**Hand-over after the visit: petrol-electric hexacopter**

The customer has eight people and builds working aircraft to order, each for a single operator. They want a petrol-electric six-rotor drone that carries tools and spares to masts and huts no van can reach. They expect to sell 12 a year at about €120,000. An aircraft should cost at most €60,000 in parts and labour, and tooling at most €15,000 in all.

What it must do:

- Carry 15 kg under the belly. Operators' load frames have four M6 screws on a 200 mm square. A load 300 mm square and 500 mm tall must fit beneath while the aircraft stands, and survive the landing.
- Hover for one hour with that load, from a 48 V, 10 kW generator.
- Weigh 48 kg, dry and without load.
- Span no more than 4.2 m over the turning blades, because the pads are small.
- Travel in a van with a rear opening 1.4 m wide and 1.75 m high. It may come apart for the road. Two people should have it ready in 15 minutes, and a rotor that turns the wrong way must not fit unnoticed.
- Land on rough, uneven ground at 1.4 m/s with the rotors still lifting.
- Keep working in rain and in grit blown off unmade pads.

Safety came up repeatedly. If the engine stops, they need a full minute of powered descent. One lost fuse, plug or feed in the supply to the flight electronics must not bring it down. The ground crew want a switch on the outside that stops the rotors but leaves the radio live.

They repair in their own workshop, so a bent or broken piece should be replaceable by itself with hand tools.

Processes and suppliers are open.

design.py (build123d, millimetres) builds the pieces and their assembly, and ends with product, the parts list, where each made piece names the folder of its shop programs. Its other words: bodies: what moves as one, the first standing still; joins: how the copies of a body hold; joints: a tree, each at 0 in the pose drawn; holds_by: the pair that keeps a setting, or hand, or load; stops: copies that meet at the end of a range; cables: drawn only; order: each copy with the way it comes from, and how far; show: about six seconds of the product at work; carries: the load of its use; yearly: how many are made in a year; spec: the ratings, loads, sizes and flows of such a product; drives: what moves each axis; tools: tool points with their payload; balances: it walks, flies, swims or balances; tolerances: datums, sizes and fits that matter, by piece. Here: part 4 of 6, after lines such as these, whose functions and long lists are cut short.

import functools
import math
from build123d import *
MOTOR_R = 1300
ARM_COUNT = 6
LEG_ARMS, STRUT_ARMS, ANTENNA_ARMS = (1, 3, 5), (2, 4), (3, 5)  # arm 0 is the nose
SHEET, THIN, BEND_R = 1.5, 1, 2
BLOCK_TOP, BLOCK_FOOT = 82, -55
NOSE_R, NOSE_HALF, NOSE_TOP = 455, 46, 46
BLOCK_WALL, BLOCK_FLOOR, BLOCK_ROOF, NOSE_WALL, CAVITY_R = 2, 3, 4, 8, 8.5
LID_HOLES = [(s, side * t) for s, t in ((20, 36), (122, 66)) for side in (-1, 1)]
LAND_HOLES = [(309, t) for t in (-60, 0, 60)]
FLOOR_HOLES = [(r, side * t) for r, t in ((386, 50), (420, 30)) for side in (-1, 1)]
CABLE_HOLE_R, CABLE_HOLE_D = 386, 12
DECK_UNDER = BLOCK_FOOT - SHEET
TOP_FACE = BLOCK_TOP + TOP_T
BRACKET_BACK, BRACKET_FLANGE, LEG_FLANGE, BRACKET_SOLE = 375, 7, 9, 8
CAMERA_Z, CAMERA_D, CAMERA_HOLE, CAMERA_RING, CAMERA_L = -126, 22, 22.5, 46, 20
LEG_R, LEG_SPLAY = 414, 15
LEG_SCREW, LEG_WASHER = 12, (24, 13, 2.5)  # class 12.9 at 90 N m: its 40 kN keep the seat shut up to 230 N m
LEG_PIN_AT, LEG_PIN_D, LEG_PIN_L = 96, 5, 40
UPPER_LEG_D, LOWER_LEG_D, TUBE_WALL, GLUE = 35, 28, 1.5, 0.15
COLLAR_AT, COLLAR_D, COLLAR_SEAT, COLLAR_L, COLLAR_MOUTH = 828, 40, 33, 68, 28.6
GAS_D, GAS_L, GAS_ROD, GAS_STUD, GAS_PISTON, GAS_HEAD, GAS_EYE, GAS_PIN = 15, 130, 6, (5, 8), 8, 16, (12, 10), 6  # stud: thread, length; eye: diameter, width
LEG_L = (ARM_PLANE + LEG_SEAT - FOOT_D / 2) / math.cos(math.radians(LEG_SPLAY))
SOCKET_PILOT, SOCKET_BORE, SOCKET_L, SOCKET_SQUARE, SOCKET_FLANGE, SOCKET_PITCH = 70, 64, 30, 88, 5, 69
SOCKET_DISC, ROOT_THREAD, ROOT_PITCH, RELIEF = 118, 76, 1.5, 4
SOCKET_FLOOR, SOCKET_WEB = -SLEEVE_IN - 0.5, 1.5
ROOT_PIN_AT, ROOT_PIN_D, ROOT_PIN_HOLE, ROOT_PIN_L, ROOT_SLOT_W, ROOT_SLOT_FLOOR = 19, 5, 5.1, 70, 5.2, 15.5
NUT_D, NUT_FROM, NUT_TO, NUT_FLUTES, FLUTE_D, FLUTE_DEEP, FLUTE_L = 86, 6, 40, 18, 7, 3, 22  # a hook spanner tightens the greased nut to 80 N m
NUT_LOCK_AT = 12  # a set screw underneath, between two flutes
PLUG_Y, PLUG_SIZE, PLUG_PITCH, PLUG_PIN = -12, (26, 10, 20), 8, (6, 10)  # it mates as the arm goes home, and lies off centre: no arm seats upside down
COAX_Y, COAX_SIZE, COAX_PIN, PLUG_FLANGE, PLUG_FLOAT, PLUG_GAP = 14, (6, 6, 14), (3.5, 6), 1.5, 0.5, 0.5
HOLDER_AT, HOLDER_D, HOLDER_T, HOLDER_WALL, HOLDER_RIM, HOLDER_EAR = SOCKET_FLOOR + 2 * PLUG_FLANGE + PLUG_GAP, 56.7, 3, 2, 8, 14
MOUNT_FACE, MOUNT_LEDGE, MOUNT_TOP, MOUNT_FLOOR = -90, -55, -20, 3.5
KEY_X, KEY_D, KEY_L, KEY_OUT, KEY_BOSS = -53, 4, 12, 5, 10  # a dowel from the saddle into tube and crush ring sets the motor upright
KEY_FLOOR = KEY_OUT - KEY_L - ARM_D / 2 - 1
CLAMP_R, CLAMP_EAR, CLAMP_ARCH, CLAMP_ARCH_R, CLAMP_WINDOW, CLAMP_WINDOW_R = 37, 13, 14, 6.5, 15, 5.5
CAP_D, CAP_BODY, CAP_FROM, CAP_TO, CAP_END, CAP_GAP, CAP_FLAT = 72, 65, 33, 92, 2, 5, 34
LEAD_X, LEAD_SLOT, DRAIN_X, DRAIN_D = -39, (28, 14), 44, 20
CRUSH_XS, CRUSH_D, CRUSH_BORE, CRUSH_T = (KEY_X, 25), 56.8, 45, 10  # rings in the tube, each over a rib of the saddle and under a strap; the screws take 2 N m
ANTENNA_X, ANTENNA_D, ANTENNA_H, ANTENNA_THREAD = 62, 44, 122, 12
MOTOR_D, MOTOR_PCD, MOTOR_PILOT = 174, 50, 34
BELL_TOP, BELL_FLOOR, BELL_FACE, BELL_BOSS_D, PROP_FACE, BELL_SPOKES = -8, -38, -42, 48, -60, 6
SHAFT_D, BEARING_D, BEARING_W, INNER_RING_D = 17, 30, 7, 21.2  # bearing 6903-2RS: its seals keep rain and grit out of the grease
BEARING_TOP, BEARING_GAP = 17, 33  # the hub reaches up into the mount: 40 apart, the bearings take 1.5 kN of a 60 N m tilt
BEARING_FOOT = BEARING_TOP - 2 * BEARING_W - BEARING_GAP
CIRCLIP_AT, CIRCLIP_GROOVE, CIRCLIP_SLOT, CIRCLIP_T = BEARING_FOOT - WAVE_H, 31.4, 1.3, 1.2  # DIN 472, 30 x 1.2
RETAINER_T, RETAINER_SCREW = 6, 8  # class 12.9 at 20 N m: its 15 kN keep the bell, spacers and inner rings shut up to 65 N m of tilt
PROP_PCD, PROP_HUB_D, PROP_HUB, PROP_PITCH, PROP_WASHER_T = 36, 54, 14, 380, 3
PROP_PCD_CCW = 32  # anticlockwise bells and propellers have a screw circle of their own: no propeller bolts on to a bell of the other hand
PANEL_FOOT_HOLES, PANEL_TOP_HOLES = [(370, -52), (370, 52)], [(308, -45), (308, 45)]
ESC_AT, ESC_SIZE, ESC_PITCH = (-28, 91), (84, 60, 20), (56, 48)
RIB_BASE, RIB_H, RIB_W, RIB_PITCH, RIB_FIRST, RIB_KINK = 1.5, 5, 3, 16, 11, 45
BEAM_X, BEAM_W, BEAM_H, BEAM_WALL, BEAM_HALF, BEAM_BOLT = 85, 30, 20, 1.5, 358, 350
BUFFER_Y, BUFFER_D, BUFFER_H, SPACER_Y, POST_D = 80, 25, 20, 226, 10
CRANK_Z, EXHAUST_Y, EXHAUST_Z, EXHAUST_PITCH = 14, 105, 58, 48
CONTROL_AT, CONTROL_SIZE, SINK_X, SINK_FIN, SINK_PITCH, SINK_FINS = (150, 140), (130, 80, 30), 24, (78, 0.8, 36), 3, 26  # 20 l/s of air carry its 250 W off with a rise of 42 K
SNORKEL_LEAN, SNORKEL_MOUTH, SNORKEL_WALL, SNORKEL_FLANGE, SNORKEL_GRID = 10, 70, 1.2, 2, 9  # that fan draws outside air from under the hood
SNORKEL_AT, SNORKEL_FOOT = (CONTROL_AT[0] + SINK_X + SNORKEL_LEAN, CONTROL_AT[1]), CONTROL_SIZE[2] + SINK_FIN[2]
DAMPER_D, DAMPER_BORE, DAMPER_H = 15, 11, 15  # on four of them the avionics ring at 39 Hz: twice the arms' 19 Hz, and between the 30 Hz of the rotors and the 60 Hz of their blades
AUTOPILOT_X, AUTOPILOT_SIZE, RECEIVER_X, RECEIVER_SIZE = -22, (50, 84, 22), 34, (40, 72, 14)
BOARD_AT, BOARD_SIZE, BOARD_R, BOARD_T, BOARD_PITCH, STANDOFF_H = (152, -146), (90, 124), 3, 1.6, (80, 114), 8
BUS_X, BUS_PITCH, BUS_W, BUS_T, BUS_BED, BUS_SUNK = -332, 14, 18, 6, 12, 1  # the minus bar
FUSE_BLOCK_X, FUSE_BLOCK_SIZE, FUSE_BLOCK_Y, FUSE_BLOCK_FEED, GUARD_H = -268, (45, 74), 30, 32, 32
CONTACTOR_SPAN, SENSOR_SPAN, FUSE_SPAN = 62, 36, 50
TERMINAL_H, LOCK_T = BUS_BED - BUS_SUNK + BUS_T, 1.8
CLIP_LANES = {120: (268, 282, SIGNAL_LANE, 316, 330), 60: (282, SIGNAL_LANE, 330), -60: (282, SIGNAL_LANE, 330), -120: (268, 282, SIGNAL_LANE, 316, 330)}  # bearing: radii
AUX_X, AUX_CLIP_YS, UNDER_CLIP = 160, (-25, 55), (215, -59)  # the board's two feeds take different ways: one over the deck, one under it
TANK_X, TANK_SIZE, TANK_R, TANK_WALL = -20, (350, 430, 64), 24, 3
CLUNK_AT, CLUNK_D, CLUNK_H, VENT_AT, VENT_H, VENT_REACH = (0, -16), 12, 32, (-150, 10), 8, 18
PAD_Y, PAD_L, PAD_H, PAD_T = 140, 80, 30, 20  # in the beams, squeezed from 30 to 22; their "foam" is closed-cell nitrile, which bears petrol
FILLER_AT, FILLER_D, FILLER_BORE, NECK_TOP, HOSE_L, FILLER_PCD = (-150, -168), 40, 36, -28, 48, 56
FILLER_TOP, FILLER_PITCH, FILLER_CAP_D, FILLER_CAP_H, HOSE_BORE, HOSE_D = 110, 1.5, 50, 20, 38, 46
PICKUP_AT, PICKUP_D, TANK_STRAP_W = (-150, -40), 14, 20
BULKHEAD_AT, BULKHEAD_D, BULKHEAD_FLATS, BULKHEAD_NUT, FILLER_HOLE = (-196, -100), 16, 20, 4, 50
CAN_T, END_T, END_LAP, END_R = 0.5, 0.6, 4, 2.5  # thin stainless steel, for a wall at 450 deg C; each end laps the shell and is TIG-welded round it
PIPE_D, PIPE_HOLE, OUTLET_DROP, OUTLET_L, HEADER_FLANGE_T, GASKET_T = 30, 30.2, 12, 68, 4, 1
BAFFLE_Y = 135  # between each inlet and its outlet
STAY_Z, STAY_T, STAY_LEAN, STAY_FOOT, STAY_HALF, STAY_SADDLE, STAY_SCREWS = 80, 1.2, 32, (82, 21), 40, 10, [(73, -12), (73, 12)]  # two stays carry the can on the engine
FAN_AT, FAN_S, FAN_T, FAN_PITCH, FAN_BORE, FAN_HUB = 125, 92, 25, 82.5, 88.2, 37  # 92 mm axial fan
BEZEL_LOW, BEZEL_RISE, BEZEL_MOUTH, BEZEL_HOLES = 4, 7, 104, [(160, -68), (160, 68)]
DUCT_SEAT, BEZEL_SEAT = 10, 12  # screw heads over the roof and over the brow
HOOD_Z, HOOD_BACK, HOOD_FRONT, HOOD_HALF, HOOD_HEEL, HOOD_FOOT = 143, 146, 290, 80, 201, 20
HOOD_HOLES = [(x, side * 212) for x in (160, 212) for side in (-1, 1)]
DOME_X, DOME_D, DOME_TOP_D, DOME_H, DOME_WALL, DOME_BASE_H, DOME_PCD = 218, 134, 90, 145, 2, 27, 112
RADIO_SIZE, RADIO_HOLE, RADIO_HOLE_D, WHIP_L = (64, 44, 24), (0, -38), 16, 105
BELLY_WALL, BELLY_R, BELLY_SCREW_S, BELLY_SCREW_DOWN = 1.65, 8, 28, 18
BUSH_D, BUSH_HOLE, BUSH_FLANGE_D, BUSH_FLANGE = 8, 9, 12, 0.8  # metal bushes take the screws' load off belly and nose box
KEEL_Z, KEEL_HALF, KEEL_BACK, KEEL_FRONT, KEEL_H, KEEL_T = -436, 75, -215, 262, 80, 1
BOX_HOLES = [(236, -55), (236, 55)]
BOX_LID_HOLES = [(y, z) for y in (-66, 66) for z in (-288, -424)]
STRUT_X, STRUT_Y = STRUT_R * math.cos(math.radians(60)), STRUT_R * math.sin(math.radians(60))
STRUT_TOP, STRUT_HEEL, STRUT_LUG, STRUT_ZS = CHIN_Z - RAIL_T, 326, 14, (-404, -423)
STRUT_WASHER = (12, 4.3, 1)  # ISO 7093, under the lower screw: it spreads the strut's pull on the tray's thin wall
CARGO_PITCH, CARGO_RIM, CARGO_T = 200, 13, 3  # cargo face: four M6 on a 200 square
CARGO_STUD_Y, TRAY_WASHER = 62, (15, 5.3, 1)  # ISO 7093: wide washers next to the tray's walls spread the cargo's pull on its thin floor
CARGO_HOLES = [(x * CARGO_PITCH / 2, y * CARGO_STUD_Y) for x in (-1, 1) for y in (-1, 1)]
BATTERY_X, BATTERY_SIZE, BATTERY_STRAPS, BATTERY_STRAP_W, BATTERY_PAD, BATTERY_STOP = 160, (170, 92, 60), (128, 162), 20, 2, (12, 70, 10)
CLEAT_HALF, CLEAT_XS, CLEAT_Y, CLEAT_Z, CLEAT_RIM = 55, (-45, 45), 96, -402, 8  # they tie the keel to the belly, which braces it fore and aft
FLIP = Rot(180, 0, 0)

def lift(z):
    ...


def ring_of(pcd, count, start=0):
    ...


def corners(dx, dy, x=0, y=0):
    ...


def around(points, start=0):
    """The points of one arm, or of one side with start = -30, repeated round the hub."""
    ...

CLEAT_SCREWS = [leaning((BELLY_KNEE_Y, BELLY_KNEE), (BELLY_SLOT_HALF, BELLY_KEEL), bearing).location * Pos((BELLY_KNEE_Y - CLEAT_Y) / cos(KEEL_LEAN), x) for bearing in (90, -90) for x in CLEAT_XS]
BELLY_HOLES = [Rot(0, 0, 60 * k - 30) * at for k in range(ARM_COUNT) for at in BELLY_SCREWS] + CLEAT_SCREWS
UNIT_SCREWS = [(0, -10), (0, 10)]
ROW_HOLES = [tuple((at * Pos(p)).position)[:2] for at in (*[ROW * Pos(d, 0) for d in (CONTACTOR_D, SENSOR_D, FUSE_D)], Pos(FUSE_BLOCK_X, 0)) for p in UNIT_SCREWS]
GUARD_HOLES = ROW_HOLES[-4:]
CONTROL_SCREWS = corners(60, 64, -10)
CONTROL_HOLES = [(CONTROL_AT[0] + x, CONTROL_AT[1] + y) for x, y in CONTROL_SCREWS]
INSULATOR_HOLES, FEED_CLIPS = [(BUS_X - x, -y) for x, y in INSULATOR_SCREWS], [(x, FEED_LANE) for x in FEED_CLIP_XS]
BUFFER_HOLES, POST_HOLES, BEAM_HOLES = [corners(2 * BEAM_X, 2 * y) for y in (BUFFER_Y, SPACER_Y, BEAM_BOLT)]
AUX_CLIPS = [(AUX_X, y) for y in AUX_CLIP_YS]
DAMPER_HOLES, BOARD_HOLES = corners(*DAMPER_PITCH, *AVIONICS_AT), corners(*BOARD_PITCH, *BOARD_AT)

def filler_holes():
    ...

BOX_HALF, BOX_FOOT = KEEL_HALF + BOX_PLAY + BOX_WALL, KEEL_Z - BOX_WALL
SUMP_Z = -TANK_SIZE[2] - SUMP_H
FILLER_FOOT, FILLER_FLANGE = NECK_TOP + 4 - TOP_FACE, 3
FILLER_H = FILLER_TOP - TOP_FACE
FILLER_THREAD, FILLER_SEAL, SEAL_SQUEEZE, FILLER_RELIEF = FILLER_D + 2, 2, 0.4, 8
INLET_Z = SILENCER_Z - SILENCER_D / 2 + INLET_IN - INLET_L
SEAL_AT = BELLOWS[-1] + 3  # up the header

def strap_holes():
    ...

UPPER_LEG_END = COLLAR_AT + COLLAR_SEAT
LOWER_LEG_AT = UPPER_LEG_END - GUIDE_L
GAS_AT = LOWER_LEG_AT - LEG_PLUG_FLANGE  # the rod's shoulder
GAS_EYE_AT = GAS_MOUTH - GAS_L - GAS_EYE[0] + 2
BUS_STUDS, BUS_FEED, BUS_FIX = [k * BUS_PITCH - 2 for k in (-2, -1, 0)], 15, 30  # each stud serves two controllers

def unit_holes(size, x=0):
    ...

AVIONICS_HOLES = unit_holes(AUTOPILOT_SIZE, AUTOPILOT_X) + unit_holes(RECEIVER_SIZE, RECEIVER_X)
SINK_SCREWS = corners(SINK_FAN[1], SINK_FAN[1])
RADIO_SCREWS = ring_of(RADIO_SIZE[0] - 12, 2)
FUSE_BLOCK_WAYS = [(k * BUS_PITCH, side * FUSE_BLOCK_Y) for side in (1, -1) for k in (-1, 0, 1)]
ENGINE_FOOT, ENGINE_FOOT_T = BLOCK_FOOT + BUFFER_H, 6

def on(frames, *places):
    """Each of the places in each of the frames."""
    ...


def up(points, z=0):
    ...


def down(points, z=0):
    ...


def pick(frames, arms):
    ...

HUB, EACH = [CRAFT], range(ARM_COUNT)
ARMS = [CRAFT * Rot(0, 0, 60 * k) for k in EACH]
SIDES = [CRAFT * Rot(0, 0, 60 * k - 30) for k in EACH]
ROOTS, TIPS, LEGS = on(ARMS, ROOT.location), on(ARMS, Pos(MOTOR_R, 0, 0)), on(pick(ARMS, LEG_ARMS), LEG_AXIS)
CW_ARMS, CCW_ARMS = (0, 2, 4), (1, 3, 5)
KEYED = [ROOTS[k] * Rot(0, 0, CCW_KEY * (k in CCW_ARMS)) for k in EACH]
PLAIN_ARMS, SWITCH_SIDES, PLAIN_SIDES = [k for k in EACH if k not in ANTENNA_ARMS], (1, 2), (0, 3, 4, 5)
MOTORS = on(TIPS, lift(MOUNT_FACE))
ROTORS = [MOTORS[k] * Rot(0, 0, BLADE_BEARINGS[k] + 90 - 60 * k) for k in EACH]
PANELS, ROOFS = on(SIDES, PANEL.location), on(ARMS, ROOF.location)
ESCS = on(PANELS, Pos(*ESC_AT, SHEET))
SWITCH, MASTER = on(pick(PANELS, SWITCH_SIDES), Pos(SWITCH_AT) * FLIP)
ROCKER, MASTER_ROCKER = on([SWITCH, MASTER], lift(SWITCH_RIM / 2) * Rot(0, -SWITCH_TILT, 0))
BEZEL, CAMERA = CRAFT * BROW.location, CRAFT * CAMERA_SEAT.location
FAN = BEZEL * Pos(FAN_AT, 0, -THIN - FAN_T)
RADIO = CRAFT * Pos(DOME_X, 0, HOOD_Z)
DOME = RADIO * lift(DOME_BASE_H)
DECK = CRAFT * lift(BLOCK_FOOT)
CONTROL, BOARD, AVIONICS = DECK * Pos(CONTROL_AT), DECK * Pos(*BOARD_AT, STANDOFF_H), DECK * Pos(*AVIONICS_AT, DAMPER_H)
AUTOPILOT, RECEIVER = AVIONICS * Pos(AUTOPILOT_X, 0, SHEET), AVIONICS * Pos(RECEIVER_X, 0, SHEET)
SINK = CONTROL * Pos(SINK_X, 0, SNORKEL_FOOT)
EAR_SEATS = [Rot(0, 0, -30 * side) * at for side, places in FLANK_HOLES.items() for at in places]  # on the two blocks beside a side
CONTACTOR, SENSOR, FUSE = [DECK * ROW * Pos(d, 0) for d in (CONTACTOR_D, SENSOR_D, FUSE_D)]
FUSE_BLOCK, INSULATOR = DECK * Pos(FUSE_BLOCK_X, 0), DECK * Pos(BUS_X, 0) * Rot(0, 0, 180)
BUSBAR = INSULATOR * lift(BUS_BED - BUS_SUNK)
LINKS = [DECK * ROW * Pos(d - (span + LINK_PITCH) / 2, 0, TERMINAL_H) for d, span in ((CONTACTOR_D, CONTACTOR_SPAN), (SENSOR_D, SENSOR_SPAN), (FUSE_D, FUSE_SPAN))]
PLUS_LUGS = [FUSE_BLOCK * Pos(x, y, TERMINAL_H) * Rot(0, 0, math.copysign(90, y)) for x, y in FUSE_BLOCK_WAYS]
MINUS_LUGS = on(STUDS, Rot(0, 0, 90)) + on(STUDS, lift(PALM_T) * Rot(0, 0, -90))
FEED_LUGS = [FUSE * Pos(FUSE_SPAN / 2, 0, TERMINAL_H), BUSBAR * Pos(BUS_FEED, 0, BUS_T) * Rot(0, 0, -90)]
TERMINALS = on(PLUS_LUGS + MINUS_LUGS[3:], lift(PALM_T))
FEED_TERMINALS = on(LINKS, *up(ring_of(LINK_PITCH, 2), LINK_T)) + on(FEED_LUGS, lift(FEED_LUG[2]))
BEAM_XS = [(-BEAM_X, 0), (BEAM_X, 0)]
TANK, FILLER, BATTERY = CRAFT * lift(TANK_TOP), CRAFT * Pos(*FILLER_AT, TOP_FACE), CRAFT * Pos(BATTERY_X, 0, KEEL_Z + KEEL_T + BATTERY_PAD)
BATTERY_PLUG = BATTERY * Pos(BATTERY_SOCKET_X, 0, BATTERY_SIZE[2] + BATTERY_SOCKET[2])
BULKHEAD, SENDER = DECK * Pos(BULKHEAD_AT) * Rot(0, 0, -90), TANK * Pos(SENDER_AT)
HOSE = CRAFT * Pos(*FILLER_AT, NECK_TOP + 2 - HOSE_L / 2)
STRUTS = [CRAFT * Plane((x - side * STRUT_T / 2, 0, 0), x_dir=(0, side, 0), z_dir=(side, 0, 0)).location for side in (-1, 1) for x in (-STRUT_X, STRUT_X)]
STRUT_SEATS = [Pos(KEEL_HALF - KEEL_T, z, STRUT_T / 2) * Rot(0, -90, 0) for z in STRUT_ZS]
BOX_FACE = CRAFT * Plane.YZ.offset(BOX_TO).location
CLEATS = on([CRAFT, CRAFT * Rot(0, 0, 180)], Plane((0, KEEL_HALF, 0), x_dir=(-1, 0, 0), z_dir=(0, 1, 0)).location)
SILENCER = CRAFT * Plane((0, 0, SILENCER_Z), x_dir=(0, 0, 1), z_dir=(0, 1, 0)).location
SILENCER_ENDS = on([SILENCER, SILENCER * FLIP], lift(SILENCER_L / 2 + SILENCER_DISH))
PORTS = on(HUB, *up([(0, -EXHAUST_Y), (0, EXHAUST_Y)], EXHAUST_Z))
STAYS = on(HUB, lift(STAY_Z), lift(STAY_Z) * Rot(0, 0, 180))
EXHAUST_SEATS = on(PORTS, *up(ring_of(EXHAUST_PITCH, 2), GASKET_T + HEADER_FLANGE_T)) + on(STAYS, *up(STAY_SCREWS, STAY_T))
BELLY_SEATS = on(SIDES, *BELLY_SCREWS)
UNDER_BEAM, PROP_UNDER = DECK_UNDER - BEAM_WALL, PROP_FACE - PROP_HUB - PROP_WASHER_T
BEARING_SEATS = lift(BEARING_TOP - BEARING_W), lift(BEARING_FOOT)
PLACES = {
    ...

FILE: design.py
    "Bracket screw, thread lock": on(ARMS, *up(FLOOR_HOLES, BLOCK_FOOT + BLOCK_FLOOR)),
    "Camera": [CAMERA],
    "Camera lens": [CAMERA],
    "Camera nut": [CAMERA * lift(-BLOCK_WALL) * FLIP],
    "Camera grommet": on(HUB, Pos(CABLE_HOLE_R, 0, DECK_UNDER - BRACKET_FLANGE)),
    "Side panel": pick(PANELS, PLAIN_SIDES),
    "Switch panel": pick(PANELS, SWITCH_SIDES),
    "Rib plate": PANELS[:1],
    "Window rib plate": PANELS[1:2],
    "Panel nut": on(SIDES, *up(PANEL_FOOT_HOLES, BLOCK_FOOT + SHEET), *down(PANEL_TOP_HOLES, BLOCK_TOP - SHEET), *on(EAR_SEATS, lift(SHEET))),
    "Flank screw, thread lock": on(SIDES, *on(EAR_SEATS, lift(-BLOCK_WALL) * FLIP)),
    "Speed controller": ESCS,
    "Controller screw, thread lock": [at for k in EACH for at in on([PANELS[k]], *down(corners(*ESC_PITCH, *ESC_AT), -RIB_BASE * (k < 2)))],
    "Safety switch": [SWITCH],
    "Safety switch rocker": [ROCKER],
    "Master switch": [MASTER],
    "Master switch rocker": [MASTER_ROCKER],
    "Belly lug": on(SIDES, lift(DECK_UNDER) * FLIP),
    "Belly nut": on(BELLY_SEATS, lift(-BELLY_WALL - SHEET) * FLIP),
    "Panel foot screw, thread lock": on(SIDES, *down(PANEL_FOOT_HOLES, DECK_UNDER - SHEET)),
    "Top plate": on(HUB, lift(BLOCK_TOP)),
    "Top plate nut": on(HUB, *down(HOOD_HOLES + filler_holes(), BLOCK_TOP)),
    "Top plate screw, thread lock": on(HUB, *up(around(LAND_HOLES) + POST_HOLES, TOP_FACE)),
    "Panel top screw, thread lock": on(SIDES, *up(PANEL_TOP_HOLES, TOP_FACE)),
    "Plate spacer": on([DECK], *up(POST_HOLES)),
    "Block lid": ROOFS[1:],
    "Lid screw, thread lock": on(ROOFS[1:], *up(LID_HOLES, THIN)),
    # nose
    "Fan duct": HUB,
    "Duct insert": on([BEZEL], *up(BEZEL_HOLES)),
    "Fan bezel": [BEZEL],
    "Bezel insert": on([BEZEL], *down(corners(FAN_PITCH, FAN_PITCH, FAN_AT))),
    "Duct screw, nylon lock patch": on(ROOFS[:1], *up(LID_HOLES[2:] + LID_HOLES[:2], DUCT_SEAT)) + on([BEZEL], *up(BEZEL_HOLES, BEZEL_SEAT)),
    "Fan guard": [FAN * lift(FAN_T)],
    "Fan frame": [FAN],
    "Fan rotor": [FAN],
    "Fan screw, nylon lock patch": on([FAN], *down(corners(FAN_PITCH, FAN_PITCH))),
    "Hood": on(HUB, lift(HOOD_Z - THIN)),
    "Hood screw, thread lock": on(HUB, *up(HOOD_HOLES, TOP_FACE + THIN)),
    "Hood grommet": [RADIO * Pos(*RADIO_HOLE, -THIN)],
    "Radio": [RADIO],
    "Radio screw, thread lock": on([RADIO], *down(RADIO_SCREWS, -THIN)),
    "Dome base": [RADIO],
    "Dome": [DOME],
    "Dome insert": on([DOME], *down(ring_of(DOME_PCD, 3))),
    "Dome screw, nylon lock patch": on([RADIO], *down(ring_of(DOME_PCD, 3), -THIN)),
    "Whip antenna": [DOME * lift(DOME_H)],
    "Whip nut": [DOME * lift(DOME_H - DOME_WALL) * FLIP],
    # belly and keel
    "Belly": HUB,
    "Belly bush": on(HUB, *BELLY_HOLES),
    "Belly screw, thread lock": on(on(HUB, *BELLY_HOLES), lift(BUSH_FLANGE)),
    "Keel cleat": CLEATS,
    "Cleat nut": on(on(HUB, *CLEAT_SCREWS), lift(-BELLY_WALL - KEEL_T) * FLIP),
    "Cleat screw, thread lock": on(CLEATS, *up([(x, CLEAT_Z) for x in CLEAT_XS], KEEL_T)),
    "Keel tray": on(HUB, lift(KEEL_Z)),
    "Tray nut M4": on(HUB, *up(BOX_HOLES, KEEL_Z + KEEL_T)) + on(CLEATS, *down([(x, CLEAT_Z) for x in CLEAT_XS], -KEEL_T)),
    "Tray washer": on(HUB, *up(CARGO_HOLES, KEEL_Z + KEEL_T)),
    "Tray nut M5": on(HUB, *up(CARGO_HOLES, KEEL_Z + KEEL_T + TRAY_WASHER[2])),
    "Keel strut": STRUTS[:2],
    "Left keel strut": STRUTS[2:],
    "Strut washer": on(STRUTS, STRUT_SEATS[1]),
    "Tray screw, thread lock": on(STRUTS, STRUT_SEATS[0], STRUT_SEATS[1] * lift(STRUT_WASHER[2])),
    "Side rail": on(HUB, *up([(0, -STRUT_Y), (0, STRUT_Y)], STRUT_TOP)),
    "Strut screw, thread lock": on(HUB, *down(corners(2 * STRUT_X, 2 * STRUT_Y), STRUT_TOP - STRUT_LUG)),
    "Nose box": HUB,
    "Box bush": on(HUB, *down(BOX_HOLES, BOX_FOOT)),
    "Box screw, thread lock": on(HUB, *down(BOX_HOLES, BOX_FOOT - BUSH_FLANGE)),
    "Box insert": on([BOX_FACE], *up(BOX_LID_HOLES)),
    "Nose lid": [BOX_FACE],
    "Nose lid screw, nylon lock patch": on([BOX_FACE], *up(BOX_LID_HOLES, THIN)),
    "Cargo plate": on(HUB, lift(KEEL_Z - CARGO_T)),
    "Cargo nut": on(HUB, *up(corners(CARGO_PITCH, CARGO_PITCH), KEEL_Z)),
    "Cargo stud": on(HUB, *up(CARGO_HOLES, KEEL_Z - CARGO_T)),
    "Battery pad": [BATTERY * lift(-BATTERY_PAD)],
    "Battery stop": on([BATTERY], *up(ring_of(BATTERY_SIZE[0] + BATTERY_STOP[0], 2), -BATTERY_PAD)),
    "Battery": [BATTERY],
    "Battery plug": [BATTERY_PLUG],
    "Battery strap": on(HUB, *[Pos(x, 0, KEEL_Z) for x in BATTERY_STRAPS]),
    # generator, fuel and exhaust
    "Generator": HUB,
    "Engine mount plate": on([DECK], *up(BUFFER_HOLES), *down(BUFFER_HOLES, BUFFER_H)),
    "Engine mount rubber": on([DECK], *up(BUFFER_HOLES)),
    "Engine mount nut": on(HUB, *down(BUFFER_HOLES, UNDER_BEAM), *up(BUFFER_HOLES, ENGINE_FOOT + ENGINE_FOOT_T)),
    "Fuel tank": [TANK],
    "Fuel pickup": [TANK * Pos(PICKUP_AT)],
    "Clunk": [TANK * Pos(*CLUNK_AT, SUMP_Z + TANK_WALL)],
    "Tank vent": [TANK * Pos(VENT_AT)],
    "Level sender": [SENDER],
    "Sender bush": [SENDER],
    "Fuel bulkhead": [BULKHEAD],
    "Bulkhead nut": [BULKHEAD],
    "Filler grommet": [DECK * Pos(*FILLER_AT, -SHEET)],
    "Tank pad": on(HUB, *[Plane((x + PAD_T / 2, y, UNDER_BEAM), x_dir=(0, 1, 0), z_dir=(-1, 0, 0)).location for x, y in corners(2 * BEAM_X, 2 * PAD_Y)]),
    "Tank strap": on([TANK], *up(BEAM_XS, -TANK_SIZE[2] - SHEET)),
    "Strap screw, thread lock": on(HUB, *down(POST_HOLES, UNDER_BEAM - SHEET)),
    "Filler hose": [HOSE],
    "Filler shield": [DECK * Pos(FILLER_AT)],
    "Hose clip": on([HOSE], lift(5), lift(HOSE_L - 14)),
    "Filler neck": [FILLER],
    "Filler screw, thread lock": on([FILLER], *up(ring_of(FILLER_PCD, 2, 135), FILLER_FLANGE)),
    "Filler seal": [FILLER * lift(FILLER_H - SEAL_SQUEEZE)],
    "Filler cap": [FILLER * lift(FILLER_H - SEAL_SQUEEZE + FILLER_SEAL)],
    "Silencer shell": [SILENCER],
    "Silencer end": on(SILENCER_ENDS, lift(-END_T) * FLIP),
    "Baffle": on([SILENCER, SILENCER * FLIP], lift(BAFFLE_Y)),
    "Outlet pipe": on(SILENCER_ENDS, Pos(-OUTLET_DROP, 0)),
    "Silencer inlet": on(PORTS, lift(INLET_Z - EXHAUST_Z)),
    "Silencer stay": STAYS,
    "Header pipe": on(PORTS, lift(GASKET_T + 1)),
    "Exhaust seal": on(PORTS, lift(GASKET_T + 1 + SEAL_AT)),
    "Exhaust clamp": on(PORTS, lift(INLET_Z - EXHAUST_Z + 0.5)),
    "Header flange": on(PORTS, lift(GASKET_T)),
    "Header gasket": PORTS,
    "Header washer": EXHAUST_SEATS,
    "Header screw": on(EXHAUST_SEATS, lift(LOCK_T)),
    # power and avionics
    "Generator controller": [CONTROL],
    "Controller fan frame": [SINK],
    "Controller fan rotor": [SINK],
    "Snorkel": [SINK * lift(FAN_T)],
    "Snorkel screw, nylon lock patch": on([SINK], *up(SINK_SCREWS, FAN_T + SNORKEL_FLANGE)),
    "Bus insulator": [INSULATOR],
    "Contactor": [CONTACTOR],
    "Current sensor": [SENSOR],
    "Main fuse": [FUSE],
    "Fuse block": [FUSE_BLOCK],
    "Deck screw, thread lock": on(HUB, *down(CONTROL_HOLES + INSULATOR_HOLES + ROW_HOLES, DECK_UNDER)),
    "Busbar": [BUSBAR],
    "Busbar screw, nylon lock patch": [BUSBAR * Pos(BUS_FIX, 0, BUS_T)],
    "Link bar": LINKS,
    "Cable lug": PLUS_LUGS + MINUS_LUGS,
    "Feed lug": FEED_LUGS,
    "Terminal washer": TERMINALS,
    "Terminal screw": on(TERMINALS, lift(LOCK_T)),

    "Feed washer": FEED_TERMINALS,
    "Feed screw": on(FEED_TERMINALS, lift(LOCK_T)),
    "Terminal guard": [DECK * lift(GUARD_H)],
    "Guard screw, nylon lock patch": on([DECK], *up(GUARD_HOLES, GUARD_H + THIN)),
    "Cable clip": [DECK * Rot(0, 0, bearing) * Pos(r, 0) for bearing, radii in CLIP_LANES.items() for r in radii] + on([DECK], *up(AUX_CLIPS), *down([UNDER_CLIP], -SHEET)),
    "Feed clip": on(on([DECK], *up(FEED_CLIPS)), Rot(0, 0, 90)),
    "Board standoff": on([DECK], *up(BOARD_HOLES)),
    "Power board": [BOARD],
    "Board screw, thread lock": on([DECK], *down(BOARD_HOLES, -SHEET), *up(BOARD_HOLES, STANDOFF_H + BOARD_T)),
    "Damper plate": on([DECK], *up(DAMPER_HOLES), *down(DAMPER_HOLES, DAMPER_H)),
    "Damper rubber": on([DECK], *up(DAMPER_HOLES)),
    "Damper nut": on([DECK], *down(DAMPER_HOLES, -SHEET), *up(DAMPER_HOLES, DAMPER_H + SHEET)),
    "Avionics deck": [AVIONICS],
    "Flight controller": [AUTOPILOT],
    "Satellite receiver": [RECEIVER],
    "Avionics screw, thread lock": on([AVIONICS], *down(AVIONICS_HOLES)),
    # legs
    "Leg socket": LEGS,
    "Leg washer": on(pick(ARMS, LEG_ARMS), Pos(LEG_R, 0, BLOCK_FOOT + BLOCK_FLOOR)),
    "Leg screw, thread lock": on(pick(ARMS, LEG_ARMS), Pos(LEG_R, 0, BLOCK_FOOT + BLOCK_FLOOR + LEG_WASHER[2])),
    "Upper leg": LEGS,
    "Leg pin": on(LEGS, Pos(0, -LEG_PIN_L / 2, LEG_PIN_AT) * Rot(90, 0, 0)),
    "Leg collar": on(LEGS, lift(COLLAR_AT)),
    "Leg guide": on(LEGS, lift(UPPER_LEG_END)),
    "Gas spring": on(LEGS, lift(GAS_AT)),
    "Gas spring rod": on(LEGS, lift(GAS_AT)),
    "Gas spring pin": on(LEGS, Pos(0, -UPPER_LEG_D / 2, GAS_AT + GAS_EYE_AT) * Rot(90, 0, 0)),
    "Leg plug": on(LEGS, lift(LOWER_LEG_AT)),
    "Lower leg": LEGS,
    "Foot": on(LEGS, lift(LEG_L)),
    # arms
    "Arm socket": KEYED,
    "Socket screw, thread lock": on(ROOTS, *up(corners(SOCKET_PITCH, SOCKET_PITCH), SOCKET_FLANGE)),
    "Arm sleeve": KEYED,
    "Arm tube": ROOTS,
    "Arm pin": on(KEYED, Pos(-ROOT_PIN_L / 2, 0, ROOT_PIN_AT) * Rot(0, 90, 0)),
    "Ring nut": ROOTS,
    "Ring nut set screw": on(ROOTS, Pos(0, -ROOT_THREAD / 2, NUT_LOCK_AT) * Rot(90, 0, 0)),
    "Plug holder": KEYED,
    "Phase plug": on(KEYED, Pos(0, PLUG_Y, HOLDER_AT)),
    "Phase socket": on(KEYED, Pos(0, PLUG_Y, SOCKET_FLOOR) * FLIP),
    "Antenna plug": on(pick(KEYED, ANTENNA_ARMS), Pos(0, COAX_Y, HOLDER_AT)),
    "Antenna jack": on(pick(KEYED, ANTENNA_ARMS), Pos(0, COAX_Y, SOCKET_FLOOR) * FLIP),
    "Crush ring": on(ROOTS, *[lift(MOTOR_R - NOSE_R + x) for x in CRUSH_XS]),
    "Tube grommet": on(TIPS, Pos(LEAD_X, 0, 0)),
    "Motor mount": TIPS,
    "Mount dowel": on(TIPS, Pos(KEY_X, 0, KEY_FLOOR + 1)),
    "Lead grommet": on(TIPS, Pos(LEAD_X, 0, MOUNT_FACE)),
    "Tip clamp": TIPS,
    "Clamp screw, thread lock": on(TIPS, *up(strap_holes(), CLAMP_EAR)),
    "Tip cap": pick(TIPS, PLAIN_ARMS),
    "Antenna cap": pick(TIPS, ANTENNA_ARMS),
    "Satellite antenna": on(pick(TIPS, ANTENNA_ARMS), Pos(ANTENNA_X, 0, CAP_FLAT)),
    # motors
    "Motor base": MOTORS,
    "Motor screw, thread lock": on(MOTORS, *up(ring_of(MOTOR_PCD, 4, 45), MOUNT_FLOOR)),
    "Stator core": MOTORS,
    "Stator winding": MOTORS,
    "Bearing outer ring": on(MOTORS, *BEARING_SEATS),
    "Wave spring washer": on(MOTORS, lift(CIRCLIP_AT)),
    "Circlip": on(MOTORS, lift(CIRCLIP_AT - CIRCLIP_T) * Rot(0, 0, -30)),
    "Bearing inner ring": on(ROTORS, *BEARING_SEATS),
    "Inner spacer": on(ROTORS, lift(BEARING_FOOT + BEARING_W)),
    "Thrust spacer": on(ROTORS, lift(BELL_FLOOR)),
    "Motor bell CW": pick(ROTORS, CW_ARMS),
    "Motor bell CCW": pick(ROTORS, CCW_ARMS),
    "Magnet ring": ROTORS,
    "Motor shaft": ROTORS,
    "Retainer": on(ROTORS, lift(BEARING_TOP)),
    "Retainer screw, thread lock": on(ROTORS, lift(BEARING_TOP + RETAINER_T)),
    "Propeller CW": on(pick(ROTORS, CW_ARMS), lift(PROP_FACE - PROP_HUB / 2)),
    "Propeller CCW": on(pick(ROTORS, CCW_ARMS), lift(PROP_FACE - PROP_HUB / 2)),
    "Propeller washer": [ROTORS[k] * lift(PROP_UNDER) * Rot(0, 0, 45 * (k in CCW_ARMS)) for k in EACH],
    "Propeller screw, thread lock": [at for k in EACH for at in on([ROTORS[k]], *down(ring_of(PROP_PCD if k in CW_ARMS else PROP_PCD_CCW, 4, 45), PROP_UNDER))],
}


def placed(name, piece):
    return [at * piece for at in PLACES[name]]


# ---------------------------------------------------------------- what each piece is

BAR, SHEET_ALLOY, HARD_BAR, STAINLESS = "aluminium 6061-T6", "aluminium 5052-H32", "aluminium 7075-T6", "stainless steel 304"
GREY, BLACK, CARBON = "#3c3e42 paint", "black paint", "#17181c plastic"
MOTOR_UNIT = "frameless outer-rotor brushless motor 171 x 14, 36 slots, 42 poles, 48 V, 70 rpm/V, 8 N m"
FAN_UNIT, CAMERA_UNIT = "axial fan 92 x 92 x 25 with brushless motor, 12 V 2.6 W", "panel-mount camera M22 x 1, 12 V 1 W"
SINK_FAN_UNIT = "axial fan 80 x 80 x 25 with brushless motor, 48 V 10 W, 120 m3/h, 175 Pa"
SWITCH_UNIT, REVERSING_UNIT = "snap-in rocker switch 31 x 25, 2-pole, 16 A", "snap-in rocker switch 31 x 25, 2-pole changeover, linked to reverse, 16 A"
SENDER_UNIT, GAS_UNIT = "push-in fuel level sensor 14 mm, capacitive, probe 8 x 160, 5 V 0.1 W", "gas spring 6/15, stroke 100, 400 N, oil-damped, eye 6 and stud M5"
BUFFER_UNIT, DAMPER_UNIT = "rubber buffer mount 25 x 20 M6, two studs 18 mm", "hollow all-attitude silicone mount 15 x 15 M4, highly damped, 3.3 N/mm each way, two studs 10 mm"
LOCK_UNIT = "wedge-lock washer pair M5, 5.4 x 9 x 1.8"
BEARING_UNIT = "deep groove ball bearing 6903-2RS, 17 x 30 x 7, sealed and greased"
PITCH = {3: 0.5, 4: 0.7, 5: 0.8, 6: 1, 8: 1.25, 12: 1.75}


def made(folder, material=BAR, finish="aluminium", **more):
    return {"folder": folder, "material": material, "finish": finish, **more}


def unit(name, material, finish, grams, **more):
    return {"bought": name, "material": material, "finish": finish, "grams": grams, **more}


def screw(size, finish="stainless steel"):
    return {"bought": size, "finish": finish}


def thread(male, d, pitch, start, length):
    return {"male": male, "d": d, "pitch": pitch, "from": start, "to": (*start[:2], start[2] + length)}


def tapped(d, holes, z=0, way=1, depth=None):
    return [thread(False, d, PITCH[d], (x, y, z), way * (depth or 2 * d + 2)) for x, y in holes]


def terminals(span):
    return tapped(4, UNIT_SCREWS) + tapped(6, ring_of(span, 2), TERMINAL_H, -1, 10)


PIECES = {
    "Deck": made("deck", "titanium grade 2", "steel"),  # the firewall: aluminium would melt in a petrol fire
    "Cross beam": made("cross_beam", "aluminium 6063-T6"),
    "Beam screw": screw("ISO4762 M5x12"),
    "Beam nut": {"bought": "ISO7040 M5"},
    "Arm block": made("arm_block"),
    "Leg bracket": made("leg_bracket"),
    "Strut bracket": made("strut_bracket"),
    "Camera bracket": made("camera_bracket"),
    "Bracket screw, thread lock": screw("ISO4762 M5x12"),
    "Camera": unit(CAMERA_UNIT, "aluminium", "aluminium", 55, threads=[thread(True, CAMERA_D, 1, (0, 0, 0), -CAMERA_L)]),
    "Camera lens": unit(CAMERA_UNIT, "glass", "dark grey plastic", 6),
    "Camera nut": unit("thin nut M22 x 1, 26 across flats", "aluminium", "aluminium", 2.2, threads=[thread(False, CAMERA_D, 1, (0, 0, 0), 4)]),
    "Camera grommet": unit("rubber sleeve grommet for a 12 mm hole, 11.5 long", "rubber", "black rubber", 1),
    "Side panel": made("side_panel", SHEET_ALLOY),
    "Switch panel": made("switch_panel", SHEET_ALLOY),
    "Rib plate": made("rib_plate"),
    "Window rib plate": made("window_rib_plate"),
    "Panel nut": {"bought": "CLINCH M4"},
    "Flank screw, thread lock": screw("ISO7380 M4x6"),
    "Speed controller": unit("field-oriented motor controller 48 V 120 A, sensorless, two CAN buses, potted", "aluminium", "black plastic", 250, threads=tapped(3, corners(*ESC_PITCH))),
    "Controller screw, thread lock": screw("ISO7380 M3x8"),
    "Safety switch": unit(REVERSING_UNIT, "PA6", "black plastic", 10.9),
    "Safety switch rocker": unit(REVERSING_UNIT, "PA6", "#c0281e plastic", 3.6),
    "Master switch": unit(SWITCH_UNIT, "PA6", "black plastic", 10.9),
    "Master switch rocker": unit(SWITCH_UNIT, "PA6", "black plastic", 3.6),
    "Belly lug": made("belly_lug", SHEET_ALLOY),
    "Belly nut": {"bought": "CLINCH M4"},
    "Panel foot screw, thread lock": screw("ISO7380 M4x8"),
    "Top plate": made("top_plate", SHEET_ALLOY, GREY),
    "Top plate nut": {"bought": "CLINCH M4"},
    "Top plate screw, thread lock": screw("ISO7380 M5x10"),
    "Panel top screw, thread lock": screw("ISO7380 M4x6"),
    "Plate spacer": made("plate_spacer"),
    "Block lid": made("block_lid", SHEET_ALLOY, GREY),
    "Lid screw, thread lock": screw("ISO7380 M3x6"),
    "Fan duct": made("fan_duct", "PA12", "silver paint"),
    "Duct insert": {"bought": "INSERT M3x4"},
    "Fan bezel": made("fan_bezel", "PA12", BLACK),
    "Bezel insert": {"bought": "INSERT M3x4"},
    "Duct screw, nylon lock patch": screw("ISO7380 M3x16"),
    "Fan guard": made("fan_guard", SHEET_ALLOY, BLACK),
    "Fan frame": unit(FAN_UNIT, "pbt, glass-filled", "black plastic", 49.9),
    "Fan rotor": unit(FAN_UNIT, "pbt, glass-filled", "#b5402a plastic", 34.4),
    "Fan screw, nylon lock patch": screw("ISO4762 M3x35"),
    "Hood": made("hood", SHEET_ALLOY, GREY),
    "Hood screw, thread lock": screw("ISO7380 M4x6"),
    "Hood grommet": unit("rubber grommet for a 16 mm hole, 1 mm panel", "rubber", "black rubber", 0.8),
    "Radio": unit("data and video radio with compass, 12 V 8 W", "aluminium", "black plastic", 90, threads=tapped(3, RADIO_SCREWS)),
    "Radio screw, thread lock": screw("ISO7380 M3x8"),
    "Dome base": made("dome_base", "PA12", BLACK),
    "Dome": made("dome", "PA12", "white paint"),
    "Dome insert": {"bought": "INSERT M3x4"},
    "Dome screw, nylon lock patch": screw("ISO4762 M3x35"),
    "Whip antenna": unit("whip antenna 2.4 GHz, M8 stud", "TPU", "black rubber", 22, threads=[thread(True, 8, 1.25, (0, 0, 0), -10)]),
    "Whip nut": {"bought": "ISO4035 M8"},
    "Belly": made("belly", "PP", "black plastic"),
    "Belly bush": unit("aluminium shoulder washer M4, flange 12 x 0.8, sleeve 8 x 1.65", "aluminium", "black anodised", 0.4),
    "Belly screw, thread lock": screw("ISO7380 M4x8", "blackened steel"),
    "Keel cleat": made("keel_cleat", SHEET_ALLOY, BLACK),
    "Cleat nut": {"bought": "CLINCH M4"},
    "Cleat screw, thread lock": screw("ISO7380 M4x6", "blackened steel"),
    "Keel tray": made("keel_tray", SHEET_ALLOY, BLACK),
    "Tray nut M4": {"bought": "CLINCH M4"},
    "Tray washer": unit("large or penny washer ISO7093 M5, 15 x 1, zinc steel", "mild steel", "zinc steel", 1.21),
    "Tray nut M5": {"bought": "ISO7040 M5"},
    "Keel strut": made("keel_strut"),
    "Left keel strut": made("left_keel_strut"),
    "Strut washer": unit("large or penny washer ISO7093 M4, 12 x 1, zinc steel", "mild steel", "zinc steel", 0.77),
    "Tray screw, thread lock": {"bought": "ISO4017 M4x8"},
    "Side rail": made("side_rail"),
    "Strut screw, thread lock": screw("ISO4762 M4x25"),
    "Nose box": made("nose_box", "PA12", BLACK),
    "Box bush": unit("aluminium shoulder washer M4, flange 12 x 0.8, sleeve 8 x 2.5", "aluminium", "black anodised", 0.5),
    "Box screw, thread lock": screw("ISO7380 M4x8"),
    "Box insert": {"bought": "INSERT M3x4"},
    "Nose lid": made("nose_lid", SHEET_ALLOY, BLACK),
    "Nose lid screw, nylon lock patch": screw("ISO7380 M3x8"),
    "Cargo plate": made("cargo_plate", BAR, BLACK),
    "Cargo nut": {"bought": "CLINCH M6"},
    "Cargo stud": unit("flush-head clinch stud M5 x 12", "zinc steel", "zinc steel", 1.8, threads=[thread(True, 5, 0.8, (0, 0, 2), 10)]),
    "Battery pad": made("battery_pad", "rubber NBR", "black rubber"),
    "Battery stop": made("battery_stop", "rubber NBR", "black rubber"),
    "Battery": unit("lithium polymer battery 12S 44.4 V 6 Ah 75C in a hard case with keyed socket, 400 A fuse, auxiliary output fused at 5 A, protection board with on/off input, and thermistor", "lithium polymer", "blue plastic", 1890),
    "Battery plug": unit("keyed, latching, touch-proof battery plug, two 10 mm contacts for 35 mm2 and four auxiliary contacts, 250 A, 500 A for 30 s", "PA6 and copper", "grey plastic", 55),
    "Battery strap": unit("hook-and-loop strap 20 mm", "webbing", "black fabric", 6, flexible=True),
    "Generator": unit("air-cooled two-stroke flat twin petrol engine 170 cm3 with blower, cowl and starter-alternator 48 V 10 kW", "aluminium", "aluminium", 7550,
                      threads=tapped(5, corners(EXHAUST_PITCH, 2 * EXHAUST_Y), EXHAUST_Z, -1) + tapped(5, [(side * x, y) for x, y in STAY_SCREWS for side in (-1, 1)], STAY_Z, -1, 16)),
    "Engine mount plate": unit(BUFFER_UNIT, "zinc steel", "zinc steel", 11.3, threads=[thread(True, 6, 1, (0, 0, 0), -18)]),
    "Engine mount rubber": unit(BUFFER_UNIT, "rubber NBR, 55 shore a", "black rubber", 8.8, flexible=True),
    "Engine mount nut": {"bought": "ISO7040 M6"},
    "Fuel tank": made("fuel_tank", "HDPE", "white plastic"),
    "Fuel pickup": unit("push-in tank elbow 14 mm, barbed inside, with a union nut for 5 x 8 petrol hose", "rubber FKM", "black rubber", 12),
    "Clunk": unit("clunk: weighted sintered fuel filter 12 x 32, for 5 mm hose", "brass", "brass", 14),
    "Tank vent": unit("push-in roll-over vent valve 14 mm, for 4 mm hose", "rubber FKM", "black rubber", 10),
    "Level sender": unit(SENDER_UNIT, "aluminium", "aluminium", 22),
    "Sender bush": unit(SENDER_UNIT, "rubber FKM", "black rubber", 4),
    "Fuel bulkhead": unit("bulkhead elbow M16 x 1, with union nuts for 5 x 8 petrol hose", "stainless steel", "stainless steel", 46, threads=[thread(True, BULKHEAD_D, 1, (0, 0, -1), BULKHEAD_NUT + 3)]),
    "Bulkhead nut": unit("thin nut M16 x 1, 20 across flats", "stainless steel", "stainless steel", 4.6, threads=[thread(False, BULKHEAD_D, 1, (0, 0, 0), BULKHEAD_NUT)]),
    "Filler grommet": unit("rubber grommet for a 50 mm hole, bore 40, 1.5 mm panel", "rubber FKM", "black rubber", 9),
    "Tank pad": made("tank_pad", "foam", "black rubber"),
    "Tank strap": made("tank_strap", SHEET_ALLOY),
    "Strap screw, thread lock": screw("ISO4762 M5x16"),
    "Filler hose": unit("fuel filler hose 38 x 4, NBR", "rubber NBR", "black rubber", 30),
    "Filler shield": made("filler_shield", STAINLESS, "stainless steel"),
    "Hose clip": unit("worm-drive hose clip 32 to 50, 9 wide", "stainless steel", "stainless steel", 17),
    "Filler neck": made("filler_neck", threads=[thread(True, FILLER_THREAD, FILLER_PITCH, (0, 0, FILLER_H), FILLER_FLANGE + FILLER_RELIEF - FILLER_H)]),
    "Filler screw, thread lock": screw("ISO7380 M4x8"),
    "Filler seal": made("filler_seal", "rubber NBR", "black rubber"),
    "Filler cap": made("filler_cap", threads=[thread(False, FILLER_THREAD, FILLER_PITCH, (0, 0, -RELIEF), 4 + RELIEF - FILLER_CAP_H)]),
    "Silencer shell": made("silencer_shell", STAINLESS, "stainless steel"),
    "Silencer end": made("silencer_end", STAINLESS, "stainless steel"),
    "Baffle": made("baffle", STAINLESS, "stainless steel"),
    "Outlet pipe": made("outlet_pipe", STAINLESS, "stainless steel"),
    "Silencer inlet": made("silencer_inlet", STAINLESS, "stainless steel"),
    "Silencer stay": made("silencer_stay", STAINLESS, "stainless steel"),
    "Header pipe": unit("stainless steel exhaust pipe 30 x 0.8 with bellows, 58 long", STAINLESS, "stainless steel", 39),
    "Exhaust seal": unit("exhaust joint sleeve 30 x 35 x 20, graphite on stainless mesh", "graphite and steel", "dark grey paint", 9),
    "Exhaust clamp": unit("exhaust band clamp 35 to 38, 12 wide", "stainless steel", "stainless steel", 20),
    "Header flange": made("header_flange", STAINLESS, "stainless steel"),
    "Header gasket": unit("exhaust gasket for the engine, graphite on steel, 1 mm", "graphite and steel", "dark grey paint", 4),
    "Header washer": unit(LOCK_UNIT, "steel", "zinc steel", 0.5),
    "Header screw": screw("ISO4762 M5x16"),
    "Generator controller": unit("generator control unit 48 V 250 A with heat sink: rectifier, starter, ignition, stop input, throttle, fan and fused auxiliary outputs, CAN", "aluminium", "black plastic", 680,
                                 threads=tapped(4, CONTROL_SCREWS) + tapped(4, [(SINK_X + x, y) for x, y in SINK_SCREWS], SNORKEL_FOOT, -1, 12)),
    "Controller fan frame": unit(SINK_FAN_UNIT, "pbt, glass-filled", "black plastic", 70),
    "Controller fan rotor": unit(SINK_FAN_UNIT, "pbt, glass-filled", "black plastic", 40),
    "Snorkel": made("snorkel", "PA12", "white plastic"),
    "Snorkel screw, nylon lock patch": screw("ISO4762 M4x35"),
    "Bus insulator": made("bus_insulator", "phenolic laminate", "brown plastic"),
    "Contactor": unit("sealed bistable contactor 48 V 300 A, 700 A for 30 s, with precharge resistor; polarised coil 48 V 20 W, which cuts itself off", "PBT", "black plastic", 190, threads=terminals(CONTACTOR_SPAN)),
    "Current sensor": unit("Hall current and voltage sensor 1000 A, 5 V", "PBT", "blue plastic", 45, threads=terminals(SENSOR_SPAN)),
    "Main fuse": unit("bolt-down fuse 400 A 58 V in its holder", "PBT", "black plastic", 60, threads=terminals(FUSE_SPAN) + tapped(4, UNIT_SCREWS, GUARD_H, -1)),
    "Fuse block": unit("six-way fuse block with six bolt-down fuses 125 A 58 V on a common feed", "PBT and copper", "black plastic", 150,
                       threads=tapped(4, UNIT_SCREWS) + tapped(4, UNIT_SCREWS, GUARD_H, -1) + tapped(5, FUSE_BLOCK_WAYS, TERMINAL_H, -1, 10) + tapped(6, [(FUSE_BLOCK_FEED, 0)], TERMINAL_H, -1, 10)),
    "Deck screw, thread lock": screw("ISO7380 M4x10"),
    "Busbar": made("busbar", "copper", "copper"),
    "Busbar screw, nylon lock patch": screw("ISO7380 M4x14"),
    "Link bar": made("link_bar", "copper", "copper"),
    "Cable lug": unit("tubular cable lug 10 mm2, M5", "copper", "tin", 4),
    "Feed lug": unit("tubular cable lug 35 mm2, M6", "copper", "tin", 18),
    "Terminal washer": unit(LOCK_UNIT, "steel", "zinc steel", 0.5),
    "Terminal screw": screw("ISO7380 M5x12"),
    "Feed washer": unit("wedge-lock washer pair M6, 6.5 x 10.8 x 1.8", "steel", "zinc steel", 0.7),
    "Feed screw": screw("ISO7380 M6x12"),
    "Terminal guard": made("terminal_guard", "PC V0", "clear"),
    "Guard screw, nylon lock patch": screw("ISO7380 M4x8"),
    "Cable clip": unit("push-in stand-off cable clip 7 mm, for a 4.8 hole", "PA6", "black plastic", 0.6, flexible=True),
    "Feed clip": unit("push-in stand-off twin cable clip 11 mm, for a 4.8 hole", "PA6", "black plastic", 1.2, flexible=True),
    "Board standoff": unit("brass hexagon spacer M3 x 8, tapped through", "brass", "brass", 1.41, threads=[thread(False, 3, 0.5, (0, 0, 0), 4), thread(False, 3, 0.5, (0, 0, STANDOFF_H), -4)]),
    "Power board": made("power_board", "FR4", "green plastic"),
    "Board screw, thread lock": screw("ISO7380 M3x5"),
    "Damper plate": unit(DAMPER_UNIT, "zinc steel", "zinc steel", 2.9, threads=[thread(True, 4, 0.7, (0, 0, 0), -10)]),
    "Damper rubber": unit(DAMPER_UNIT, "silicone", "white rubber", 1.2, flexible=True),
    "Damper nut": {"bought": "ISO10511 M4"},
    "Avionics deck": made("avionics_deck", SHEET_ALLOY),
    "Flight controller": unit("flight controller with two inertial units and a barometer, 5 V 3 W, two supply inputs, two CAN buses", "aluminium", "#e07a1e plastic", 95, threads=tapped(3, unit_holes(AUTOPILOT_SIZE))),
    "Satellite receiver": unit("two-antenna GNSS receiver, 5 V 1 W", "aluminium", "black plastic", 45, threads=tapped(3, unit_holes(RECEIVER_SIZE))),
    "Avionics screw, thread lock": screw("ISO7380 M3x8"),
    "Leg socket": made("leg_socket"),
    "Leg washer": {"bought": "ISO7089 M12"},
    "Leg screw, thread lock": screw("ISO4762 M12x35", "zinc steel"),
    "Upper leg": unit("carbon fibre tube 35 x 32, cut and drilled", "carbon fibre", CARBON, 203),
    "Leg pin": unit("slotted spring pin ISO 8752 5 x 40, heavy duty, 17.54 kN", "spring steel", "oiled spring steel", 3.687),
    "Leg collar": made("leg_collar", BAR, "black anodised"),
    "Leg guide": made("leg_guide", "acetal (POM)", "black plastic"),
    "Gas spring": unit(GAS_UNIT, "steel", "black paint", 66),
    "Gas spring rod": unit(GAS_UNIT, "steel", "chrome", 30, threads=[thread(True, GAS_STUD[0], PITCH[GAS_STUD[0]], (0, 0, 0), GAS_STUD[1])]),
    "Gas spring pin": unit("slotted spring pin ISO 8752 6 x 35, heavy duty, 26.04 kN", "spring steel", "blackened steel", 4.6),
    "Leg plug": made("leg_plug"),
    "Lower leg": unit("carbon fibre tube 28 x 25, ground outside, cut", "carbon fibre", CARBON, 64),
    "Foot": unit("push-on rubber ferrule for 28 mm tube, round end", "rubber", "black rubber", 15),
    "Arm socket": made("arm_socket", threads=[thread(True, ROOT_THREAD, ROOT_PITCH, (0, 0, SOCKET_L), SOCKET_FLANGE + RELIEF - SOCKET_L)]),
    "Socket screw, thread lock": screw("ISO4762 M5x12"),
    "Arm sleeve": made("arm_sleeve"),
    "Arm tube": unit("carbon fibre tube 60 x 57, plies 0 and +-45, E 55 GPa, G 22 GPa, cut and drilled", "carbon fibre", CARBON, 402),
    "Arm pin": {"bought": "ISO2338 5x70"},
    "Ring nut": made("ring_nut", threads=[thread(False, ROOT_THREAD, ROOT_PITCH, (0, 0, NUT_FROM), SOCKET_L - RELIEF - NUT_FROM + 4)]),
    "Ring nut set screw": unit("set screw with brass tip M4 x 5, socket 2", "steel, 45H", "blackened steel", 0.3, threads=[thread(True, 4, 0.7, (0, 0, 0.9), 4.1)]),
    "Plug holder": made("plug_holder", "PA12", "white plastic"),
    "Phase plug": unit("snap-in three-pole blind-mate plug, latching 6 mm crimp contacts, 120 A", "PA6 and brass", "yellow plastic", 14),
    "Phase socket": unit("snap-in three-pole blind-mate socket, latching 6 mm crimp contacts, 120 A", "PA6 and brass", "yellow plastic", 14),
    "Antenna plug": unit("snap-in coaxial blind-mate plug, BMA", "brass", "brass", 4),
    "Antenna jack": unit("snap-in coaxial blind-mate jack, BMA", "brass", "brass", 4),
    "Crush ring": made("crush_ring"),
    "Tube grommet": unit("oval rubber grommet for a 28 x 14 slot, 1.5 mm panel", "rubber", "black rubber", 0.8),
    "Motor mount": made("motor_mount"),
    "Mount dowel": {"bought": "ISO2338 4x12"},
    "Lead grommet": unit("oval rubber grommet for a 28 x 14 slot, 3.5 mm panel", "rubber", "black rubber", 1),
    "Tip clamp": made("tip_clamp"),
    "Clamp screw, thread lock": screw("ISO4762 M5x80"),
    "Tip cap": made("tip_cap"),
    "Antenna cap": made("antenna_cap"),
    "Satellite antenna": unit("helical GNSS antenna 44 x 122, M12 x 1 stud", "ASA", "black plastic", 60, threads=[thread(True, ANTENNA_THREAD, 1, (0, 0, 0), -3.5)]),
    "Motor base": made("motor_base", BAR, "black anodised"),
    "Motor screw, thread lock": screw("ISO4762 M5x16"),
    "Stator core": unit(MOTOR_UNIT, "electrical steel", "dark grey paint", 556),
    "Stator winding": unit(MOTOR_UNIT, "copper", "copper", 380),
    "Bearing outer ring": {"bought": BEARING_UNIT, "material": "steel", "finish": "bright steel"},
    "Wave spring washer": unit("wave spring washer for bearing 6200, 29.6 x 24.7 x 0.4, 45 N", "spring steel", "bright steel", 0.656, flexible=True),
    "Circlip": unit("bore circlip DIN 472 30 x 1.2, groove 31.4 x 1.3", "spring steel", "blackened steel", 1.95, flexible=True),
    "Bearing inner ring": {"bought": BEARING_UNIT, "material": "steel", "finish": "bright steel"},
    "Inner spacer": made("inner_spacer", HARD_BAR),
    "Thrust spacer": made("thrust_spacer", HARD_BAR),
    "Motor bell CW": made("motor_bell_cw", BAR, "black anodised"),
    "Motor bell CCW": made("motor_bell_ccw", BAR, "black anodised"),
    "Magnet ring": unit(MOTOR_UNIT, "steel and NdFeB magnets", "steel", 292),
    "Motor shaft": made("motor_shaft", "stainless steel 303", "stainless steel"),
    "Retainer": made("retainer", "alloy steel 42CrMo4", "zinc steel"),
    "Retainer screw, thread lock": screw("ISO4762 M8x20", "zinc steel"),
    "Propeller CW": unit("carbon fibre propeller 46 x 15 in, clockwise, drilled on a 36 mm circle", "carbon fibre", GREY, 330),
    "Propeller CCW": unit("carbon fibre propeller 46 x 15 in, anticlockwise, drilled on a 32 mm circle", "carbon fibre", GREY, 330),
    "Propeller washer": made("propeller_washer", BAR, "black anodised"),
    "Propeller screw, thread lock": screw("ISO4762 M5x30"),
}


def copy(name, k=0):
    return f"{name}-{k + 1}"


def share(name, k, parts=ARM_COUNT):
    """The numbers of the copies that belong to the k-th of so many arms, sides or legs."""
    count = len(PLACES[name]) // parts
    return range(k * count, (k + 1) * count)


def copies(name, numbers=None):
    return [copy(name, k) for k in (range(len(PLACES[name])) if numbers is None else numbers)]


def point(frame, x=0, y=0, z=0):
    return (frame * Pos(x, y, z)).position


def heading(frame, way=(0, 0, 1)):
    return [round(v, 6) for v in point(frame, *way) - frame.position]


def panel_of(k):
    return ("Side panel", PLAIN_SIDES.index(k)) if k in PLAIN_SIDES else ("Switch panel", SWITCH_SIDES.index(k))


def cap_of(k):
    return ("Tip cap", PLAIN_ARMS.index(k)) if k in PLAIN_ARMS else ("Antenna cap", ANTENNA_ARMS.index(k))


def propeller_of(k):
    return copy("Propeller CW" if k in CW_ARMS else "Propeller CCW", k // 2)


def bell_of(k):
    return "Motor bell CW" if k in CW_ARMS else "Motor bell CCW", k // 2


SWITCHES = ("Safety switch", "Master switch")
ROTOR_PIECES = ("Magnet ring", "Motor shaft", "Bearing inner ring", "Inner spacer", "Thrust spacer", "Retainer", "Retainer screw, thread lock", "Propeller washer", "Propeller screw, thread lock")
SLIDING_PIECES = ("Lower leg", "Leg plug", "Gas spring rod", "Foot")


def joined(name, other, how):
    """Each copy of a piece to the copy of the other that carries it."""
    each = len(PLACES[name]) // len(PLACES[other])
    return [[copy(name, k), copy(other, k // each), how] for k in range(len(PLACES[name]))]
